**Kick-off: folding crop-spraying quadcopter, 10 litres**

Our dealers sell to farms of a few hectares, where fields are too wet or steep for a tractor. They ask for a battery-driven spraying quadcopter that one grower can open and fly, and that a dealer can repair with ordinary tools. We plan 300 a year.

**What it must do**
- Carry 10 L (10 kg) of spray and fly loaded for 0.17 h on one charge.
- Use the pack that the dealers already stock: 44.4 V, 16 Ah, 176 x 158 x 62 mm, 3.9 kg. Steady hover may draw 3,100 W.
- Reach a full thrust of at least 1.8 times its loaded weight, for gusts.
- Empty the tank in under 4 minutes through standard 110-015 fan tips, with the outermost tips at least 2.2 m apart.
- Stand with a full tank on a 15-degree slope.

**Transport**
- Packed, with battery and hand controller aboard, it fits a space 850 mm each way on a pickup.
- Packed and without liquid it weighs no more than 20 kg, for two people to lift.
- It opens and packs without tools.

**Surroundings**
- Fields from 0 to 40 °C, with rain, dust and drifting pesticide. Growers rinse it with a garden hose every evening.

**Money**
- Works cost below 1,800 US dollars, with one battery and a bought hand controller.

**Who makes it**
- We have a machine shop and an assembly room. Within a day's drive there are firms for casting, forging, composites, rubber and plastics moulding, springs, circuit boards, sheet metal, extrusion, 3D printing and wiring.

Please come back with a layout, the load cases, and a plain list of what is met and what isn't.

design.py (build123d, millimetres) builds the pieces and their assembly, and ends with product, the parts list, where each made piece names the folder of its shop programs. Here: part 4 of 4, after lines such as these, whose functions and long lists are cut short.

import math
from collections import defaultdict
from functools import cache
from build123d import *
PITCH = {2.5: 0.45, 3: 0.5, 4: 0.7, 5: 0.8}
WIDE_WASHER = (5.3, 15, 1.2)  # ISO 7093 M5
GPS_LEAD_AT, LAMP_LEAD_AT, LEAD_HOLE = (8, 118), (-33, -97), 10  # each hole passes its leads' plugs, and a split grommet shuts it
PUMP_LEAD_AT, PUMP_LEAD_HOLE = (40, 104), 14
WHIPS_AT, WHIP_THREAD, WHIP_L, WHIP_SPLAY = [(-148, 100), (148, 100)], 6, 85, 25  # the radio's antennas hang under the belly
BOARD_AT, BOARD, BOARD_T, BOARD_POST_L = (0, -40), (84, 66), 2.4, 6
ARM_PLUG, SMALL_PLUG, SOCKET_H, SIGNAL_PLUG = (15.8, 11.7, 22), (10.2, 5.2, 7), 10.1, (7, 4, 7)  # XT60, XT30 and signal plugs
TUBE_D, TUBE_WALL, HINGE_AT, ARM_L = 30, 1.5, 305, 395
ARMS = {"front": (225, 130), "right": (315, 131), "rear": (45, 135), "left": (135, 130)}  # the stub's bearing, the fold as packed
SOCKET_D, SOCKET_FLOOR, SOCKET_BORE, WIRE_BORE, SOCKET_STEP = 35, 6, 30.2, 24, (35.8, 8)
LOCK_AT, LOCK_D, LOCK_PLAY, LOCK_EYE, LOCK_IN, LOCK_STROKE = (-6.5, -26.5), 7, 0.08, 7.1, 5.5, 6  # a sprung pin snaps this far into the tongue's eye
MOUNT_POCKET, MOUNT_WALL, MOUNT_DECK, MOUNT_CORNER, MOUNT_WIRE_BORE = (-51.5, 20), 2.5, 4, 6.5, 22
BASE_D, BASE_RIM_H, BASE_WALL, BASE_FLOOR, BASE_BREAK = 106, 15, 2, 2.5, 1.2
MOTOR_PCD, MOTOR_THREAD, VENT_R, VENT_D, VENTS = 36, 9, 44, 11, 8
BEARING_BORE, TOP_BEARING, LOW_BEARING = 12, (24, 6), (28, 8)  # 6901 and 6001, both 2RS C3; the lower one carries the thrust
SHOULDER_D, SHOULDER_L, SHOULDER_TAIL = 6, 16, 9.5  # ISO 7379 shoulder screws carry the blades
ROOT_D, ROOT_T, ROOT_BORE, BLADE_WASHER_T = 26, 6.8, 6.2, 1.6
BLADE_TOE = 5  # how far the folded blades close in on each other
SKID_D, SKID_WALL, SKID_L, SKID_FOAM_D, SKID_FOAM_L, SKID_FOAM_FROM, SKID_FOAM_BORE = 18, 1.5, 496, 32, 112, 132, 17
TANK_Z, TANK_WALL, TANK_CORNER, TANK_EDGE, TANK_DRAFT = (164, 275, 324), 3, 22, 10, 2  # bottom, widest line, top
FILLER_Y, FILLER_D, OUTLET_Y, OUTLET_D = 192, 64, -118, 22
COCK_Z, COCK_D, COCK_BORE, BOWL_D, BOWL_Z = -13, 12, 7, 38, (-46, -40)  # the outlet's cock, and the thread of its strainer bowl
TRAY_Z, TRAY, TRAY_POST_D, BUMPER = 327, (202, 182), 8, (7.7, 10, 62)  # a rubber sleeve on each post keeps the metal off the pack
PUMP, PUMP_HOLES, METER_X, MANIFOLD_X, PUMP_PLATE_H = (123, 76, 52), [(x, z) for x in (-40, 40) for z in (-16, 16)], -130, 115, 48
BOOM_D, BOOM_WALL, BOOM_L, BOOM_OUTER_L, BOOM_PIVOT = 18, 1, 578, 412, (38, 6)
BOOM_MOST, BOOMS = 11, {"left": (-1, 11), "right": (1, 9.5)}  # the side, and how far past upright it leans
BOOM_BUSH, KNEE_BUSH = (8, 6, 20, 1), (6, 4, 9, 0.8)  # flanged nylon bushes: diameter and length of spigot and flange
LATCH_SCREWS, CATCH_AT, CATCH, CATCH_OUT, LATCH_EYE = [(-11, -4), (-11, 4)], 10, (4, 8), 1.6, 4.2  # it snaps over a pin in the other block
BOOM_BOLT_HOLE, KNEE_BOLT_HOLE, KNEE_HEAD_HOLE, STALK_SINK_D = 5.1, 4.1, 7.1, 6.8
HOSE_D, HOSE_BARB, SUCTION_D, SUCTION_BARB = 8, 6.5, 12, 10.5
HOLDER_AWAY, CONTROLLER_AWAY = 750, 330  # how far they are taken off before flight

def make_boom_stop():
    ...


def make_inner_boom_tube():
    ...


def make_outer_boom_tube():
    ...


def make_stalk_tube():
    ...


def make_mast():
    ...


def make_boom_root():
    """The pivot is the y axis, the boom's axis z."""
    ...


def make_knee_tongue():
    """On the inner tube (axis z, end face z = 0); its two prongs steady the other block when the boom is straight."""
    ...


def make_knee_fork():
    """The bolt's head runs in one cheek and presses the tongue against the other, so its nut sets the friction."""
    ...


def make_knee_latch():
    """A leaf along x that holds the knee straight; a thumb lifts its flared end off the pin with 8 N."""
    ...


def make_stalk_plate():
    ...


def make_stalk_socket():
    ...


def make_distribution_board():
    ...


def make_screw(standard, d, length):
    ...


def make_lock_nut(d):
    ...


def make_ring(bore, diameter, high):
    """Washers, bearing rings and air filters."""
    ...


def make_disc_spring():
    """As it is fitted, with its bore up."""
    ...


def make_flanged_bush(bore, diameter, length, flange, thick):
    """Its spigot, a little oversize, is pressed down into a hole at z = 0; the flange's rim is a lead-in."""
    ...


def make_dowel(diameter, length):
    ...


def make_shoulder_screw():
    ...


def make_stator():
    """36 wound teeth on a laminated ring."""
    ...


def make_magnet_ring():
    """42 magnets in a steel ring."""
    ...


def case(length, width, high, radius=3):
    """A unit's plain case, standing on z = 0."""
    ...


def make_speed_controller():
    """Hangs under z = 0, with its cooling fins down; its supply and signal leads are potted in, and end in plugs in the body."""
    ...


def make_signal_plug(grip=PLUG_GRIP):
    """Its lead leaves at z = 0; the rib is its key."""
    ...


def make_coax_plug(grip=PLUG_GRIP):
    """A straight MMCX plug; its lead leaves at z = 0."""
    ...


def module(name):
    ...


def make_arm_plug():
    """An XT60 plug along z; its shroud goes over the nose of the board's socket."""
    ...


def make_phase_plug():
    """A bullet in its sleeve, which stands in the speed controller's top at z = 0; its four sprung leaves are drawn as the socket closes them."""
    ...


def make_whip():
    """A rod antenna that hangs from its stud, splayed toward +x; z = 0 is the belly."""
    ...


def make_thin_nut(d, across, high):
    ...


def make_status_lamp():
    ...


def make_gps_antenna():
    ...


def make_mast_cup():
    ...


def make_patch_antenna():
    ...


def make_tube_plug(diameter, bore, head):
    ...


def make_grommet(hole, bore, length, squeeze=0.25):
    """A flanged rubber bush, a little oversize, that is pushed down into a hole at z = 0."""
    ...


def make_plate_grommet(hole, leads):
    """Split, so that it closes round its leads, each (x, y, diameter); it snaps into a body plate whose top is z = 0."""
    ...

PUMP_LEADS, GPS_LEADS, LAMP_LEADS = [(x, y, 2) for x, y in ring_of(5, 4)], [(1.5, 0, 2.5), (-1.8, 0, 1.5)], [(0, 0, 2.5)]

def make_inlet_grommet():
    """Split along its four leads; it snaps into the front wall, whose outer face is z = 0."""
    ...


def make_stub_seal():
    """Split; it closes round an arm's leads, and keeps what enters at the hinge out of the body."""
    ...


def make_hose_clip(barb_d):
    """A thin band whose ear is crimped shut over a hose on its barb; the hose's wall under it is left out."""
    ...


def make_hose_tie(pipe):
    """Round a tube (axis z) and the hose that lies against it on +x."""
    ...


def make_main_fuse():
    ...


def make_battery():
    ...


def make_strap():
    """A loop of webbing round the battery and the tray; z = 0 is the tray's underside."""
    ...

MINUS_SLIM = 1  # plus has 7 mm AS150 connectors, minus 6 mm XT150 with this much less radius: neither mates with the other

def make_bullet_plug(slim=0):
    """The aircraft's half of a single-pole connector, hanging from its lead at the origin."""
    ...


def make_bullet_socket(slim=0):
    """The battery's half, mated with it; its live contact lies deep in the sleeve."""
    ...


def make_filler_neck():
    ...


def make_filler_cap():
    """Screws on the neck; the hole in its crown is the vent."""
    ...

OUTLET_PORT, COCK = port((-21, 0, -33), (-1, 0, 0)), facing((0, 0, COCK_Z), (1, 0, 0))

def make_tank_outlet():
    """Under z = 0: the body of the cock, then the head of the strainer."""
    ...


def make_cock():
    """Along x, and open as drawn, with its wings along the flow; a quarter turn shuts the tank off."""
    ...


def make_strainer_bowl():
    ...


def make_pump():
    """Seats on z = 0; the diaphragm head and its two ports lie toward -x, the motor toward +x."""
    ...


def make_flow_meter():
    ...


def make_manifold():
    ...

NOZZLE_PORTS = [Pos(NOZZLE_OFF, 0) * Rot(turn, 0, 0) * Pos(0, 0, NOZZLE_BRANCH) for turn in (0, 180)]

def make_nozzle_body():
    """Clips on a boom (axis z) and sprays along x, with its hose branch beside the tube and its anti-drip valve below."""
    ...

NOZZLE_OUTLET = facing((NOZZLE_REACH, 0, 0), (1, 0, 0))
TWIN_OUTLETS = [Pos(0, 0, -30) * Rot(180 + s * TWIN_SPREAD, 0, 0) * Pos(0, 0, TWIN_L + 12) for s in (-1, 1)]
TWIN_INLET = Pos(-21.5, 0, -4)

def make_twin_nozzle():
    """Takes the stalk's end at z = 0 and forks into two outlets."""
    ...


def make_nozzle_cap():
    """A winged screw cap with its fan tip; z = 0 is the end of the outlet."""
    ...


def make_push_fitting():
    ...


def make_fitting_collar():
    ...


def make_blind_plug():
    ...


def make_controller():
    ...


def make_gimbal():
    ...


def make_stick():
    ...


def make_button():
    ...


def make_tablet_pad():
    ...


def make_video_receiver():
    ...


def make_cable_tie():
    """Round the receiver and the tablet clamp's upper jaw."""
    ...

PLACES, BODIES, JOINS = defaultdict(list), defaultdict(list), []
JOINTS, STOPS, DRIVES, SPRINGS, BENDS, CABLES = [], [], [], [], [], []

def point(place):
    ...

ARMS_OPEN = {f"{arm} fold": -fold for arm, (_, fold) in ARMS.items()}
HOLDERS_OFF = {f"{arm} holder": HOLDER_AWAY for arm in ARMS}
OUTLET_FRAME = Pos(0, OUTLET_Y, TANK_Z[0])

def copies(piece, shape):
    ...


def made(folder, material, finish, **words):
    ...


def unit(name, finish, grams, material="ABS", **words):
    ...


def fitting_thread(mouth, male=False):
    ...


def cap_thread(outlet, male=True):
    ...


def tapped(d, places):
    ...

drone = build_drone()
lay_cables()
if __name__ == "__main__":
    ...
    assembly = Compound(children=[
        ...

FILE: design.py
        *copies("Boom stop", make_boom_stop()),  # Boom stop
        *copies("Boom root", make_boom_root()),  # Boom root
        *copies("Inner boom tube", make_inner_boom_tube()),  # Inner boom tube
        *copies("Outer boom tube", make_outer_boom_tube()),  # Outer boom tube
        *copies("Knee tongue", make_knee_tongue()),  # Knee tongue
        *copies("Knee fork", make_knee_fork()),  # Knee fork
        *copies("Knee latch", make_knee_latch()),  # Knee latch
        *copies("Stalk plate", make_stalk_plate()),  # Stalk plate
        *copies("Stalk socket", make_stalk_socket()),  # Stalk socket
        *copies("Stalk tube", make_stalk_tube()),  # Stalk tube
        *copies("Distribution board", make_distribution_board()),  # Distribution board
        *copies("Stator", make_stator()),  # Stator
        *copies("Magnet ring", make_magnet_ring()),  # Magnet ring
        *copies("Top bearing outer ring", make_ring(16.2, *TOP_BEARING)),  # Top bearing outer ring
        *copies("Thrust bearing outer ring", make_ring(17.5, *LOW_BEARING)),  # Thrust bearing outer ring
        *copies("Top bearing inner ring", make_ring(BEARING_BORE, 15.8, TOP_BEARING[1])),  # Top bearing inner ring
        *copies("Thrust bearing inner ring", make_ring(BEARING_BORE, 17.1, LOW_BEARING[1])),  # Thrust bearing inner ring
        *copies("Speed controller", make_speed_controller()),  # Speed controller
        *copies("Flight controller", module("Flight controller")),  # Flight controller
        *copies("Power module", module("Power module")),  # Power module
        *copies("Spray module", module("Spray module")),  # Spray module
        *copies("Radio", module("Radio")),  # Radio
        *copies("Signal plug", make_signal_plug()),  # Signal plug
        *copies("Coax plug", make_coax_plug()),  # Coax plug
        *copies("Arm plug", make_arm_plug()),  # Arm plug
        *copies("Small plug", case(*SMALL_PLUG, 1)),  # Small plug
        *copies("Phase plug", make_phase_plug()),  # Phase plug
        *copies("Status lamp", make_status_lamp()),  # Status lamp
        *copies("GPS antenna", make_gps_antenna()),  # GPS antenna
        *copies("Patch antenna", make_patch_antenna()),  # Patch antenna
        *copies("Whip antenna", make_whip()),  # Whip antenna
        *copies("Whip nut", make_thin_nut(WHIP_THREAD, 10, 3.2)),  # Whip nut
        *copies("Mast", make_mast()),  # Mast
        *copies("Mast cup", make_mast_cup()),  # Mast cup
        *copies("Battery", make_battery()),  # Battery
        *copies("Main fuse", make_main_fuse()),  # Main fuse
        *copies("Battery strap", make_strap()),  # Battery strap
        *copies("Red plug", make_bullet_plug()),  # Red plug
        *copies("Red battery plug", make_bullet_socket()),  # Red battery plug
        *copies("Black plug", make_bullet_plug(MINUS_SLIM)),  # Black plug
        *copies("Black battery plug", make_bullet_socket(MINUS_SLIM)),  # Black battery plug
        *copies("Filler neck", make_filler_neck()),  # Filler neck
        *copies("Filler cap", make_filler_cap()),  # Filler cap
        *copies("Tank outlet", make_tank_outlet()),  # Tank outlet
        *copies("Cock", make_cock()),  # Cock
        *copies("Strainer bowl", make_strainer_bowl()),  # Strainer bowl
        *copies("Pump", make_pump()),  # Pump
        *copies("Flow meter", make_flow_meter()),  # Flow meter
        *copies("Manifold", make_manifold()),  # Manifold
        *copies("Nozzle body", make_nozzle_body()),  # Nozzle body
        *copies("Twin nozzle", make_twin_nozzle()),  # Twin nozzle
        *copies("Nozzle cap", make_nozzle_cap()),  # Nozzle cap
        *copies("Push fitting", make_push_fitting()),  # Push fitting
        *copies("Push fitting collar", make_fitting_collar()),  # Push fitting collar
        *copies("Blind plug", make_blind_plug()),  # Blind plug
        *copies("Hose clip", make_hose_clip(HOSE_BARB)),  # Hose clip
        *copies("Suction clip", make_hose_clip(SUCTION_BARB)),  # Suction clip
        *copies("Arm hose tie", make_hose_tie(TUBE_D)),  # Arm hose tie
        *copies("Boom hose tie", make_hose_tie(BOOM_D)),  # Boom hose tie
        *copies("Inlet grommet", make_inlet_grommet()),  # Inlet grommet
        *copies("Pump grommet", make_plate_grommet(PUMP_LEAD_HOLE, PUMP_LEADS)),  # Pump grommet
        *copies("Antenna grommet", make_plate_grommet(LEAD_HOLE, GPS_LEADS)),  # Antenna grommet
        *copies("Lamp grommet", make_plate_grommet(LEAD_HOLE, LAMP_LEADS)),  # Lamp grommet
        *copies("Skid plug", make_tube_plug(SKID_D, SKID_D - 2 * SKID_WALL, 8)),  # Skid plug
        *copies("Boom plug", make_tube_plug(BOOM_D, BOOM_D - 2 * BOOM_WALL, 3)),  # Boom plug
        *copies("Stub seal", make_stub_seal()),  # Stub seal
        *copies("Post sleeve", make_ring(*BUMPER)),  # Post sleeve
        *copies("Hinge grommet", make_grommet(WIRE_BORE, 20, SOCKET_FLOOR - 0.1)),  # Hinge grommet
        *copies("Phase grommet", make_grommet(VENT_D, 9.4, MOUNT_DECK + BASE_FLOOR)),  # Phase grommet
        *copies("Hand controller", make_controller()),  # Hand controller
        *copies("Gimbal", make_gimbal()),  # Gimbal
        *copies("Stick", make_stick()),  # Stick
        *copies("Button", make_button()),  # Button
        *copies("Tablet pad", make_tablet_pad()),  # Tablet pad
        *copies("Video receiver", make_video_receiver()),  # Video receiver
        *copies("Cable tie", make_cable_tie()),  # Cable tie
        *copies("Catch pin", make_dowel(*CATCH)),  # Catch pin
        *copies("Disc spring", make_disc_spring()),  # Disc spring
        *copies("Blade washer", make_ring(6.4, 12, BLADE_WASHER_T)),  # Blade washer
        *copies("Boom bush", make_flanged_bush(BOOM_BOLT_HOLE, *BOOM_BUSH)),  # Boom bush
        *copies("Knee bush", make_flanged_bush(KNEE_BOLT_HOLE, *KNEE_BUSH)),  # Knee bush
        *copies("Shaft washer", make_ring(*WIDE_WASHER)),  # Shaft washer
        *copies("Board spacer", make_ring(3.2, 6, BOARD_POST_L)),  # Board spacer
        *copies("Plate screw, thread lock", make_screw("ISO7380", 3, 8)),  # Plate screw, thread lock
        *copies("Corner screw, thread lock", make_screw("ISO4762", 3, 10)),  # Corner screw, thread lock
        *copies("Sill screw, thread lock", make_screw("ISO7380", 3, 12)),  # Sill screw, thread lock
        *copies("Board screw", make_screw("ISO7380", 3, 16)),  # Board screw
        *copies("Key screw, thread lock", make_screw("ISO7380", 2.5, 4)),  # Key screw, thread lock
        *copies("Pinch screw, thread lock", make_screw("ISO4762", 3, 12)),  # Pinch screw, thread lock
        *copies("Controller screw, thread lock", make_screw("ISO4762", 3, 25)),  # Controller screw, thread lock
        *copies("Hub screw, thread lock", make_screw("ISO4762", 3, 10)),  # Hub screw, thread lock
        *copies("Stalk screw, thread lock", make_screw("ISO10642", 3, 8)),  # Stalk screw, thread lock
        *copies("Leg bolt", make_screw("ISO4762", 3, 30)),  # Leg bolt
        *copies("Socket screw, thread lock", make_screw("ISO7380", 4, 8)),  # Socket screw, thread lock
        *copies("Gear screw, thread lock", make_screw("ISO7380", 4, 10)),  # Gear screw, thread lock
        *copies("Motor screw, thread lock", make_screw("ISO4762", 4, 12)),  # Motor screw, thread lock
        *copies("Bar screw, thread lock", make_screw("ISO7380", 4, 10)),  # Bar screw, thread lock
        *copies("Knee bolt", make_screw("ISO4762", 4, 25)),  # Knee bolt
        *copies("Clip bolt", make_screw("ISO4762", 3, 16)),  # Clip bolt
        *copies("Long gear screw, thread lock", make_screw("ISO7380", 4, 12)),  # Long gear screw, thread lock
        *copies("Brace screw, thread lock", make_screw("ISO7380", 4, 14)),  # Brace screw, thread lock
        *copies("Blade bolt", make_shoulder_screw()),  # Blade bolt
        *copies("Shaft screw, thread lock", make_screw("ISO7380", 5, 10)),  # Shaft screw, thread lock
        *copies("Rail screw, thread lock", make_screw("ISO7380", 5, 12)),  # Rail screw, thread lock
        *copies("Boom bolt", make_screw("ISO4762", 5, 40)),  # Boom bolt
        *copies("Lock nut M3", make_lock_nut(3)),  # Lock nut M3
        *copies("Lock nut M4", make_lock_nut(4)),  # Lock nut M4
        *copies("Lock nut M5", make_lock_nut(5)),  # Lock nut M5
    ])

    ALLOY, LAMINATE, STAINLESS, A2 = "aluminium 6061-T6", "phenolic laminate", "stainless steel 303", "stainless steel 304"
    HARD_ALLOY, PIN_STEEL = "aluminium 7075-T6", "stainless steel 420"  # each arm hinge carries 55 N m at full thrust, and bears 110
    RED, BLACK, DARK = "#c8322d anodised aluminium", "#1d1d1f anodised aluminium", "#29292b blackened stainless steel"
    CARBON, GREY, FOAM = "#232325 plastic", "#3c3c3f plastic", "#262626 foam"
    MOTOR = "frameless outrunner motor 100 x 10, 36N42P, 120 rpm/V, 44.4 V 2400 W"
    CONTROLLER_NAME = "cordless hand controller 2.4 GHz with its own battery and a tablet clamp"
    BOWL_THREAD = {"male": True, "d": BOWL_D, "pitch": 2, "from": [0, 0, BOWL_Z[1]], "to": [0, 0, BOWL_Z[0]]}
    WHIP_STUD = {"male": True, "d": WHIP_THREAD, "pitch": 0.75, "from": [0, 0, 1], "to": [0, 0, 8]}
    OUTLET = "spin-weld tank outlet with shut-off cock and screw-off strainer bowl"
    SHOULDER_THREAD = {"male": True, "d": 5, "pitch": PITCH[5], "from": [0, 0, -SHOULDER_L], "to": [0, 0, -SHOULDER_L - SHOULDER_TAIL]}
    NECK_THREAD = {"male": True, "d": FILLER_D + 4, "pitch": 4, "from": [0, 0, 6], "to": [0, 0, 20]}
    product = {
        "name": "Agricultural spraying quadcopter drone, 10 L, folding",
        "yearly": 300,
        "pieces": {
            "Top plate": made("top_plate", LAMINATE, CARBON),
            "Bottom plate": made("bottom_plate", LAMINATE, CARBON),
            "Hatch": made("hatch", LAMINATE, CARBON),
            "Hatch sill": made("hatch_sill", ALLOY, BLACK),
            "Hatch gasket": made("hatch_gasket", "foam", FOAM),
            "Side wall": made("side_wall", LAMINATE, CARBON),
            "Front wall": made("front_wall", LAMINATE, CARBON),
            "Antenna plate": made("antenna_plate", LAMINATE, CARBON),
            "Battery tray": made("battery_tray", LAMINATE, CARBON),
            "Battery mat": made("battery_mat", "rubber EPDM", "black rubber"),
            "Pump plate": made("pump_plate", LAMINATE, CARBON),
            "Frame post": made("frame_post", ALLOY, RED),
            "Sill post": made("sill_post", ALLOY, RED),
            "Antenna post": made("antenna_post", ALLOY, RED),
            "Tray post": made("tray_post", ALLOY, BLACK),
            "Corner block": made("corner_block", ALLOY, BLACK),
            "Corner cover": made("corner_cover", ALLOY, BLACK),
            "Mast foot": made("mast_foot", ALLOY, RED),
            "Stub tube": made("stub_tube", ALLOY, BLACK),
            "Arm tube": made("arm_tube", ALLOY, BLACK),
            "Red fixed hinge": made("fixed_hinge", HARD_ALLOY, RED),
            "Black fixed hinge": made("fixed_hinge", HARD_ALLOY, BLACK),
            "Red moving hinge": made("moving_hinge", HARD_ALLOY, RED),
            "Black moving hinge": made("moving_hinge", HARD_ALLOY, BLACK),
            "Hinge bush": made("hinge_bush", "phosphor bronze", "bronze"),
            "Lock sleeve": made("lock_sleeve", "phosphor bronze", "bronze"),
            "Lock pin": made("lock_pin", PIN_STEEL, "stainless steel"),
            "Lock knob": made("lock_knob", ALLOY, RED),
            "Hinge pin": made("hinge_pin", PIN_STEEL, "stainless steel"),
            "Lock spring": made("lock_spring", A2, "stainless steel"),
            "Motor mount": made("motor_mount", ALLOY, BLACK),
            "Motor base": made("motor_base", ALLOY, BLACK),
            "Motor bell": made("motor_bell", ALLOY, BLACK),
            "Motor fan": made("motor_fan", ALLOY, "aluminium"),
            "Air filter": made("air_filter", "foam", FOAM),
            "Motor shaft": made("motor_shaft", STAINLESS, "stainless steel"),
            "Bearing spacer": made("bearing_spacer", ALLOY, "aluminium"),
            "Propeller hub": made("propeller_hub", ALLOY, BLACK),
            "Clamp bar": made("clamp_bar", ALLOY, BLACK),
            "Blade CCW": made("blade_ccw", "PA6-GF30", GREY),
            "Blade CW": made("blade_cw", "PA6-GF30", GREY),
            "Root bush": made("root_bush", "phosphor bronze", "bronze"),
            "Blade holder": made("blade_holder", "foam", FOAM),
            "Leg socket": made("leg_socket", ALLOY, BLACK),
            "Leg": made("leg", ALLOY, BLACK),
            "Leg collar": made("leg_collar", ALLOY, BLACK),
            "Skid tee": made("skid_tee", ALLOY, BLACK),
            "Skid": made("skid", ALLOY, "aluminium"),
            "Skid sleeve": made("skid_sleeve", "foam", FOAM),
            "Tank": made("tank", "HDPE", "white plastic"),
            "Tank bracket": made("tank_bracket", ALLOY, BLACK),
            "Tank rail": made("tank_rail", ALLOY, BLACK),
            "Tank pad": made("tank_pad", "foam", FOAM),
            "Cross brace": made("cross_brace", ALLOY, BLACK),
            "Boom cheek": made("boom_cheek", ALLOY, BLACK),
            "Boom stop": made("boom_stop", ALLOY, BLACK),
            "Boom root": made("boom_root", ALLOY, BLACK),
            "Inner boom tube": made("inner_boom_tube", ALLOY, BLACK),
            "Outer boom tube": made("outer_boom_tube", ALLOY, BLACK),
            "Knee tongue": made("knee_tongue", ALLOY, BLACK),
            "Knee fork": made("knee_fork", ALLOY, BLACK),
            "Knee latch": made("knee_latch", "stainless spring steel 301", DARK, flexible=True),
            "Stalk plate": made("stalk_plate", ALLOY, BLACK),
            "Stalk socket": made("stalk_socket", ALLOY, BLACK),
            "Stalk tube": made("stalk_tube", ALLOY, BLACK),
            "Distribution board": made("distribution_board", "FR4", "green plastic"),
            "Stator": unit(MOTOR, "copper", 250, "electrical steel M270-35A"),
            "Magnet ring": unit(MOTOR, "zinc steel", 75, "mild steel S235"),
            "Top bearing outer ring": {"bought": "BEARING 6901"},
            "Thrust bearing outer ring": {"bought": "BEARING 6001"},
            "Top bearing inner ring": {"bought": "BEARING 6901"},
            "Thrust bearing inner ring": {"bought": "BEARING 6001"},
            "Speed controller": unit("sealed sensorless speed controller 12S 80 A", BLACK, 120, ALLOY),
            "Flight controller": unit("flight controller with gyros, accelerometers and barometer, 9 V 5 W", GREY, 66),
            "Power module": unit("power module 52 V to 9 V 3 A with potted input leads", GREY, 45),
            "Spray module": unit("spray control module with CAN input, 9 V 1 W", GREY, 25),
            "Radio": unit("radio receiver 2.4 GHz with two antenna ports, 9 V 5 W", GREY, 70),
            "Signal plug": unit("keyed plug 1.25 mm, crimped on its lead", "white plastic", 0.2, "PA6"),
            "Coax plug": unit("MMCX plug 50 ohm, gold plated, crimped on its coaxial lead", "brass", 0.5, "brass C360"),
            "Arm plug": unit("XT60 plug 60 A", "#f0c419 plastic", 4, "PA6"),
            "Small plug": unit("XT30 plug 15 A", "#f0c419 plastic", 1, "PA6"),
            "Phase plug": unit("sleeved bullet plug 4 mm 70 A", "black plastic", 1.2, "brass C360"),
            "Status lamp": unit("status LED module 9 V 1 W", "grey plastic", 15, "PC"),
            "GPS antenna": unit("GNSS antenna with compass 9 V", "white plastic", 40, "ASA"),
            "Patch antenna": unit("GNSS patch antenna 30 mm", "white plastic", 6, "ASA"),
            "Whip antenna": unit("sealed whip antenna 2.4 GHz with M6 x 0.75 stud", "black plastic", 8, "TPE", threads=[WHIP_STUD]),
            "Whip nut": {"bought": "ISO4035 M6x0.75", "material": A2},
            "Mast": unit("carbon tube 5 x 3 x 152", CARBON, 3, "carbon fibre"),
            "Mast cup": unit("GPS mast cup for 5 mm rod", RED, 4, ALLOY),
            "Battery": unit("lithium polymer battery 12S 44.4 V 16 Ah 20C with protection, thermistor and balance socket", "black plastic", 3900, "PVC"),
            "Main fuse": unit("sealed in-line holder with MIDI fuse 125 A 58 V", "black plastic", 35, "PA6"),
            "Battery strap": unit("hook and loop strap with buckle 25 x 600", "black fabric", 16, "fabric", flexible=True),
            "Red plug": unit("AS150 anti-spark plug 7 mm 150 A, male, red", "#c8233c plastic", 10, "PA6"),
            "Red battery plug": unit("AS150 anti-spark plug 7 mm 150 A, female, red", "#c8233c plastic", 10, "PA6"),
            "Black plug": unit("XT150 plug 6 mm 150 A, male, black", "black plastic", 10, "PA6"),
            "Black battery plug": unit("XT150 plug 6 mm 150 A, female, black", "black plastic", 10, "PA6"),
            "Filler neck": unit("spin-weld tank neck 68 x 4", "white plastic", 22, "HDPE", threads=[NECK_THREAD]),
            "Filler cap": unit("vented tank cap 68 x 4 with gasket", "black plastic", 35, "PP", threads=[{**NECK_THREAD, "male": False}]),
            "Tank outlet": unit(OUTLET, "black plastic", 26, "HDPE", threads=[{**BOWL_THREAD, "male": False}]),
            "Cock": unit(OUTLET, "black plastic", 6, "PP"),
            "Strainer bowl": unit("strainer bowl 38 x 2 with mesh and O-ring", "black plastic", 10, "PP", threads=[BOWL_THREAD]),
            "Pump": unit("brushless diaphragm pump 48 V 60 W 5 L/min with driver", "black plastic", 388, "PA6", threads=tapped(4, PUMP_HOLES)),
            "Flow meter": unit("turbine flow meter 8 mm 5 V", "black plastic", 30, "PP", threads=tapped(4, [(-14, 0), (14, 0)])),
            "Manifold": unit("hose manifold, one in and four out, 8 mm", "black plastic", 20, "PP", threads=tapped(4, [(-14, 0), (14, 0)])),
            "Nozzle body": unit("nozzle body with anti-drip valve and 18 mm tube clip", "black plastic", 38, "PA6", threads=[cap_thread(NOZZLE_OUTLET), *map(fitting_thread, NOZZLE_PORTS)]),
            "Twin nozzle": unit("twin nozzle body with anti-drip valve and 18 mm tube clip", "black plastic", 40, "PA6", threads=[*map(cap_thread, TWIN_OUTLETS), fitting_thread(TWIN_INLET)]),
            "Nozzle cap": unit("nozzle cap with 110-015 fan tip, gasket and strainer", "#19b47d plastic", 7, "PA6", threads=[cap_thread(Location(), False)]),
            "Push fitting": unit("push-in hose fitting 8 mm, M10 x 1 with O-ring", "brass", 8, "brass C360", threads=[fitting_thread(Location(), True)]),
            "Push fitting collar": unit("push-in hose fitting 8 mm, M10 x 1 with O-ring", "#2f55d4 plastic", 1, "acetal (POM)"),
            "Blind plug": unit("blanking plug M10 x 1 with O-ring", "black plastic", 2, "PA6", threads=[fitting_thread(Location(), True)]),
            "Hose clip": unit("one-ear hose clip 9.5, band 5 x 0.5", "stainless steel", 0.6, A2, flexible=True),
            "Suction clip": unit("one-ear hose clip 14, band 5 x 0.5", "stainless steel", 0.8, A2, flexible=True),
            "Arm hose tie": unit("cable tie 3 x 150", "black plastic", 0.4, "PA6", flexible=True),
            "Boom hose tie": unit("cable tie 3 x 100", "black plastic", 0.3, "PA6", flexible=True),
            "Inlet grommet": unit("split cable entry 42 x 16 for four leads of 6", "black rubber", 3, "rubber EPDM"),
            "Pump grommet": unit("split grommet 14 x 3 for four leads of 2", "black rubber", 1, "rubber EPDM"),
            "Antenna grommet": unit("split grommet 10 x 3 for two leads", "black rubber", 0.5, "rubber EPDM"),
            "Lamp grommet": unit("split grommet 10 x 3 for one lead", "black rubber", 0.5, "rubber EPDM"),
            "Skid plug": unit("ribbed tube plug 18 x 1.5", "black rubber", 4, "rubber EPDM"),
            "Boom plug": unit("ribbed tube plug 18 x 1", "black rubber", 3, "rubber EPDM"),
            "Stub seal": unit("split sealing insert 28 for three leads", "black rubber", 4, "rubber EPDM"),
            "Post sleeve": unit("rubber sleeve 8 x 10 x 62", "black rubber", 2, "rubber EPDM"),
            "Hinge grommet": unit("open grommet 24 x 20", "black rubber", 1.2, "rubber EPDM"),
            "Phase grommet": unit("split cable bush 11 x 9.4", "black rubber", 0.4, "rubber EPDM"),
            "Hand controller": unit(CONTROLLER_NAME, "white plastic", 740),
            "Gimbal": unit(CONTROLLER_NAME, "black plastic", 15),
            "Stick": unit(CONTROLLER_NAME, "aluminium", 3),
            "Button": unit(CONTROLLER_NAME, "grey plastic", 2),
            "Tablet pad": unit(CONTROLLER_NAME, "light grey plastic", 8),
            "Video receiver": unit("cordless video receiver with its own battery", GREY, 30),
            "Cable tie": unit("cable tie 3 x 150", "black plastic", 0.4, "PA6", flexible=True),
            "Catch pin": {"bought": "ISO2338 4x8", "material": A2},
            "Disc spring": unit("disc spring DIN 2093 A 12.5 x 6.2 x 0.7", "stainless steel", 0.5, "stainless spring steel 301"),
            "Blade washer": {"bought": "NYLON M6", "finish": "black plastic"},
            "Boom bush": unit("flanged nylon bush 5.1 x 8 x 6, flange 20 x 1", "black plastic", 0.5, "PA6"),
            "Knee bush": unit("flanged nylon bush 4.1 x 6 x 4, flange 9 x 0.8", "black plastic", 0.1, "PA6"),
            "Shaft washer": unit("wide washer ISO 7093 M5", "stainless steel", 1.5, STAINLESS),
            "Board spacer": unit("nylon spacer 6 x 3.2 x 6", "white plastic", 0.2, "PA6"),
            "Plate screw, thread lock": {"bought": "ISO7380 M3x8", "material": A2, "finish": DARK},
            "Corner screw, thread lock": {"bought": "ISO4762 M3x10", "material": A2, "finish": DARK},
            "Sill screw, thread lock": {"bought": "ISO7380 M3x12", "material": A2, "finish": DARK},
            "Board screw": {"bought": "ISO7380 M3x16", "material": A2, "finish": DARK},
            "Key screw, thread lock": {"bought": "ISO7380 M2.5x4", "material": A2, "finish": DARK},
            "Pinch screw, thread lock": {"bought": "ISO4762 M3x12", "material": A2, "finish": "stainless steel"},
            "Controller screw, thread lock": {"bought": "ISO4762 M3x25", "material": A2, "finish": DARK},
            "Hub screw, thread lock": {"bought": "ISO4762 M3x10", "material": A2, "finish": DARK},
            "Stalk screw, thread lock": {"bought": "ISO10642 M3x8", "material": A2, "finish": DARK},
            "Leg bolt": {"bought": "ISO4762 M3x30", "material": A2, "finish": DARK},
            "Socket screw, thread lock": {"bought": "ISO7380 M4x8", "material": A2, "finish": DARK},
            "Gear screw, thread lock": {"bought": "ISO7380 M4x10", "material": A2, "finish": DARK},
            "Motor screw, thread lock": {"bought": "ISO4762 M4x12", "material": A2, "finish": DARK},
            "Bar screw, thread lock": {"bought": "ISO7380 M4x10", "material": A2, "finish": "stainless steel"},
            "Knee bolt": {"bought": "ISO4762 M4x25", "material": A2, "finish": DARK},
            "Clip bolt": {"bought": "ISO4762 M3x16", "material": A2, "finish": DARK},
            "Long gear screw, thread lock": {"bought": "ISO7380 M4x12", "material": A2, "finish": DARK},
            "Brace screw, thread lock": {"bought": "ISO7380 M4x14", "material": A2, "finish": DARK},
            "Blade bolt": unit("shoulder screw ISO 7379 6 x 16, M5, A2-70", DARK, 7, A2, threads=[SHOULDER_THREAD]),
            "Shaft screw, thread lock": {"bought": "ISO7380 M5x10", "material": A2, "finish": DARK},
            "Rail screw, thread lock": {"bought": "ISO7380 M5x12", "material": A2, "finish": DARK},
            "Boom bolt": {"bought": "ISO4762 M5x40", "material": A2, "finish": DARK},
            "Lock nut M3": {"bought": "ISO10511 M3", "material": A2, "finish": "stainless steel"},
            "Lock nut M4": {"bought": "ISO10511 M4", "material": A2, "finish": "stainless steel"},
            "Lock nut M5": {"bought": "ISO7040 M5", "material": A2, "finish": "stainless steel"},
        },
        "bodies": dict(BODIES),
        "joins": JOINS,
        "joints": JOINTS,
        "stops": STOPS,
        "springs": SPRINGS,
        "bends": BENDS,
        "drives": DRIVES,
        "tools": [{"on": "Tank-1", "at": [0, 0, 238], "payload_kg": 10}],  # the middle of 10 litres; the tank holds 12.8 to the brim
        "balances": True,
        # 44.4 V rail, 70 A in hover and 225 A for seconds at full thrust: the battery has two 8 AWG leads a pole, which share the current. Each plus lead has a 125 A slow fuse
        #   at the pack, and each lead a 150 A connector (the isolator); all four are soldered into the coated distribution board, whose copper bears 230 A.
        #   Four speed controllers, 56 A peak each: XT60 sockets, 12 AWG through stub, hinge and arm; three phase wires with bullet plugs to each stator.
        #   Pump with its own driver, 1.5 A, and power module, 0.5 A: fused XT30 sockets.
        # 9 V rail, 3 A, from the power module: flight controller, and through it radio, GNSS antennas and lamp; spray module.
        # Signals: radio to flight controller; flight controller to each speed controller, and by CAN to the spray module; spray module to pump and flow meter; coax from radio to both whips.
        # The motors are sensorless and have no brakes; they are disarmed by radio.
        # Liquid: tank, cock, strainer, pump, flow meter, manifold, then both booms and both stalks; eight tips give 3 to 4 L/min.
        # Each signal cable has several cores, its supply among them. Cables and hoses are laid as the pieces go on, and aren't in the order
        "cables": CABLES,
        "order": drone.steps,
        "show": [
            {"move": {"hand controller": CONTROLLER_AWAY}, "seconds": 0.4},
            {"move": {fold: angle + 30 for fold, angle in ARMS_OPEN.items()}, "seconds": 1},
            {"move": {f"{arm} lock": LOCK_STROKE for arm in ARMS}, "seconds": 0.2},
            {"move": ARMS_OPEN, "seconds": 0.4},
            {"move": {**{f"{boom} boom": 90 + lean for boom, (_, lean) in BOOMS.items()}, **{f"{arm} lock": 0 for arm in ARMS}}, "seconds": 0.8},
            {"move": {**{f"{boom} knee": 180 for boom in BOOMS}, **HOLDERS_OFF}, "seconds": 0.8},
            {"move": {f"{arm} blade {letter}": 90 + BLADE_TOE for arm in ARMS for letter in "ab"}, "seconds": 0.7},
            {"move": {f"{arm} rotor": 1440 if arm in ("front", "rear") else -1440 for arm in ARMS}, "seconds": 2.2, "steady": True},
        ],
        "spec": {"grams": 15800, "volts": 44.4, "watts": 3100, "run_hours": 0.17, "use": "outdoor, wet",
                 "flows": [{"of": "water", "bar": 0, "in": [0, FILLER_Y, TANK_Z[2] + 10], "out": point(OUTLET_FRAME * OUTLET_PORT * Pos(0, 0, 14)), "open": {"cock": 0}, "shut": {"cock": 90}, "bore": 6}]},
    }
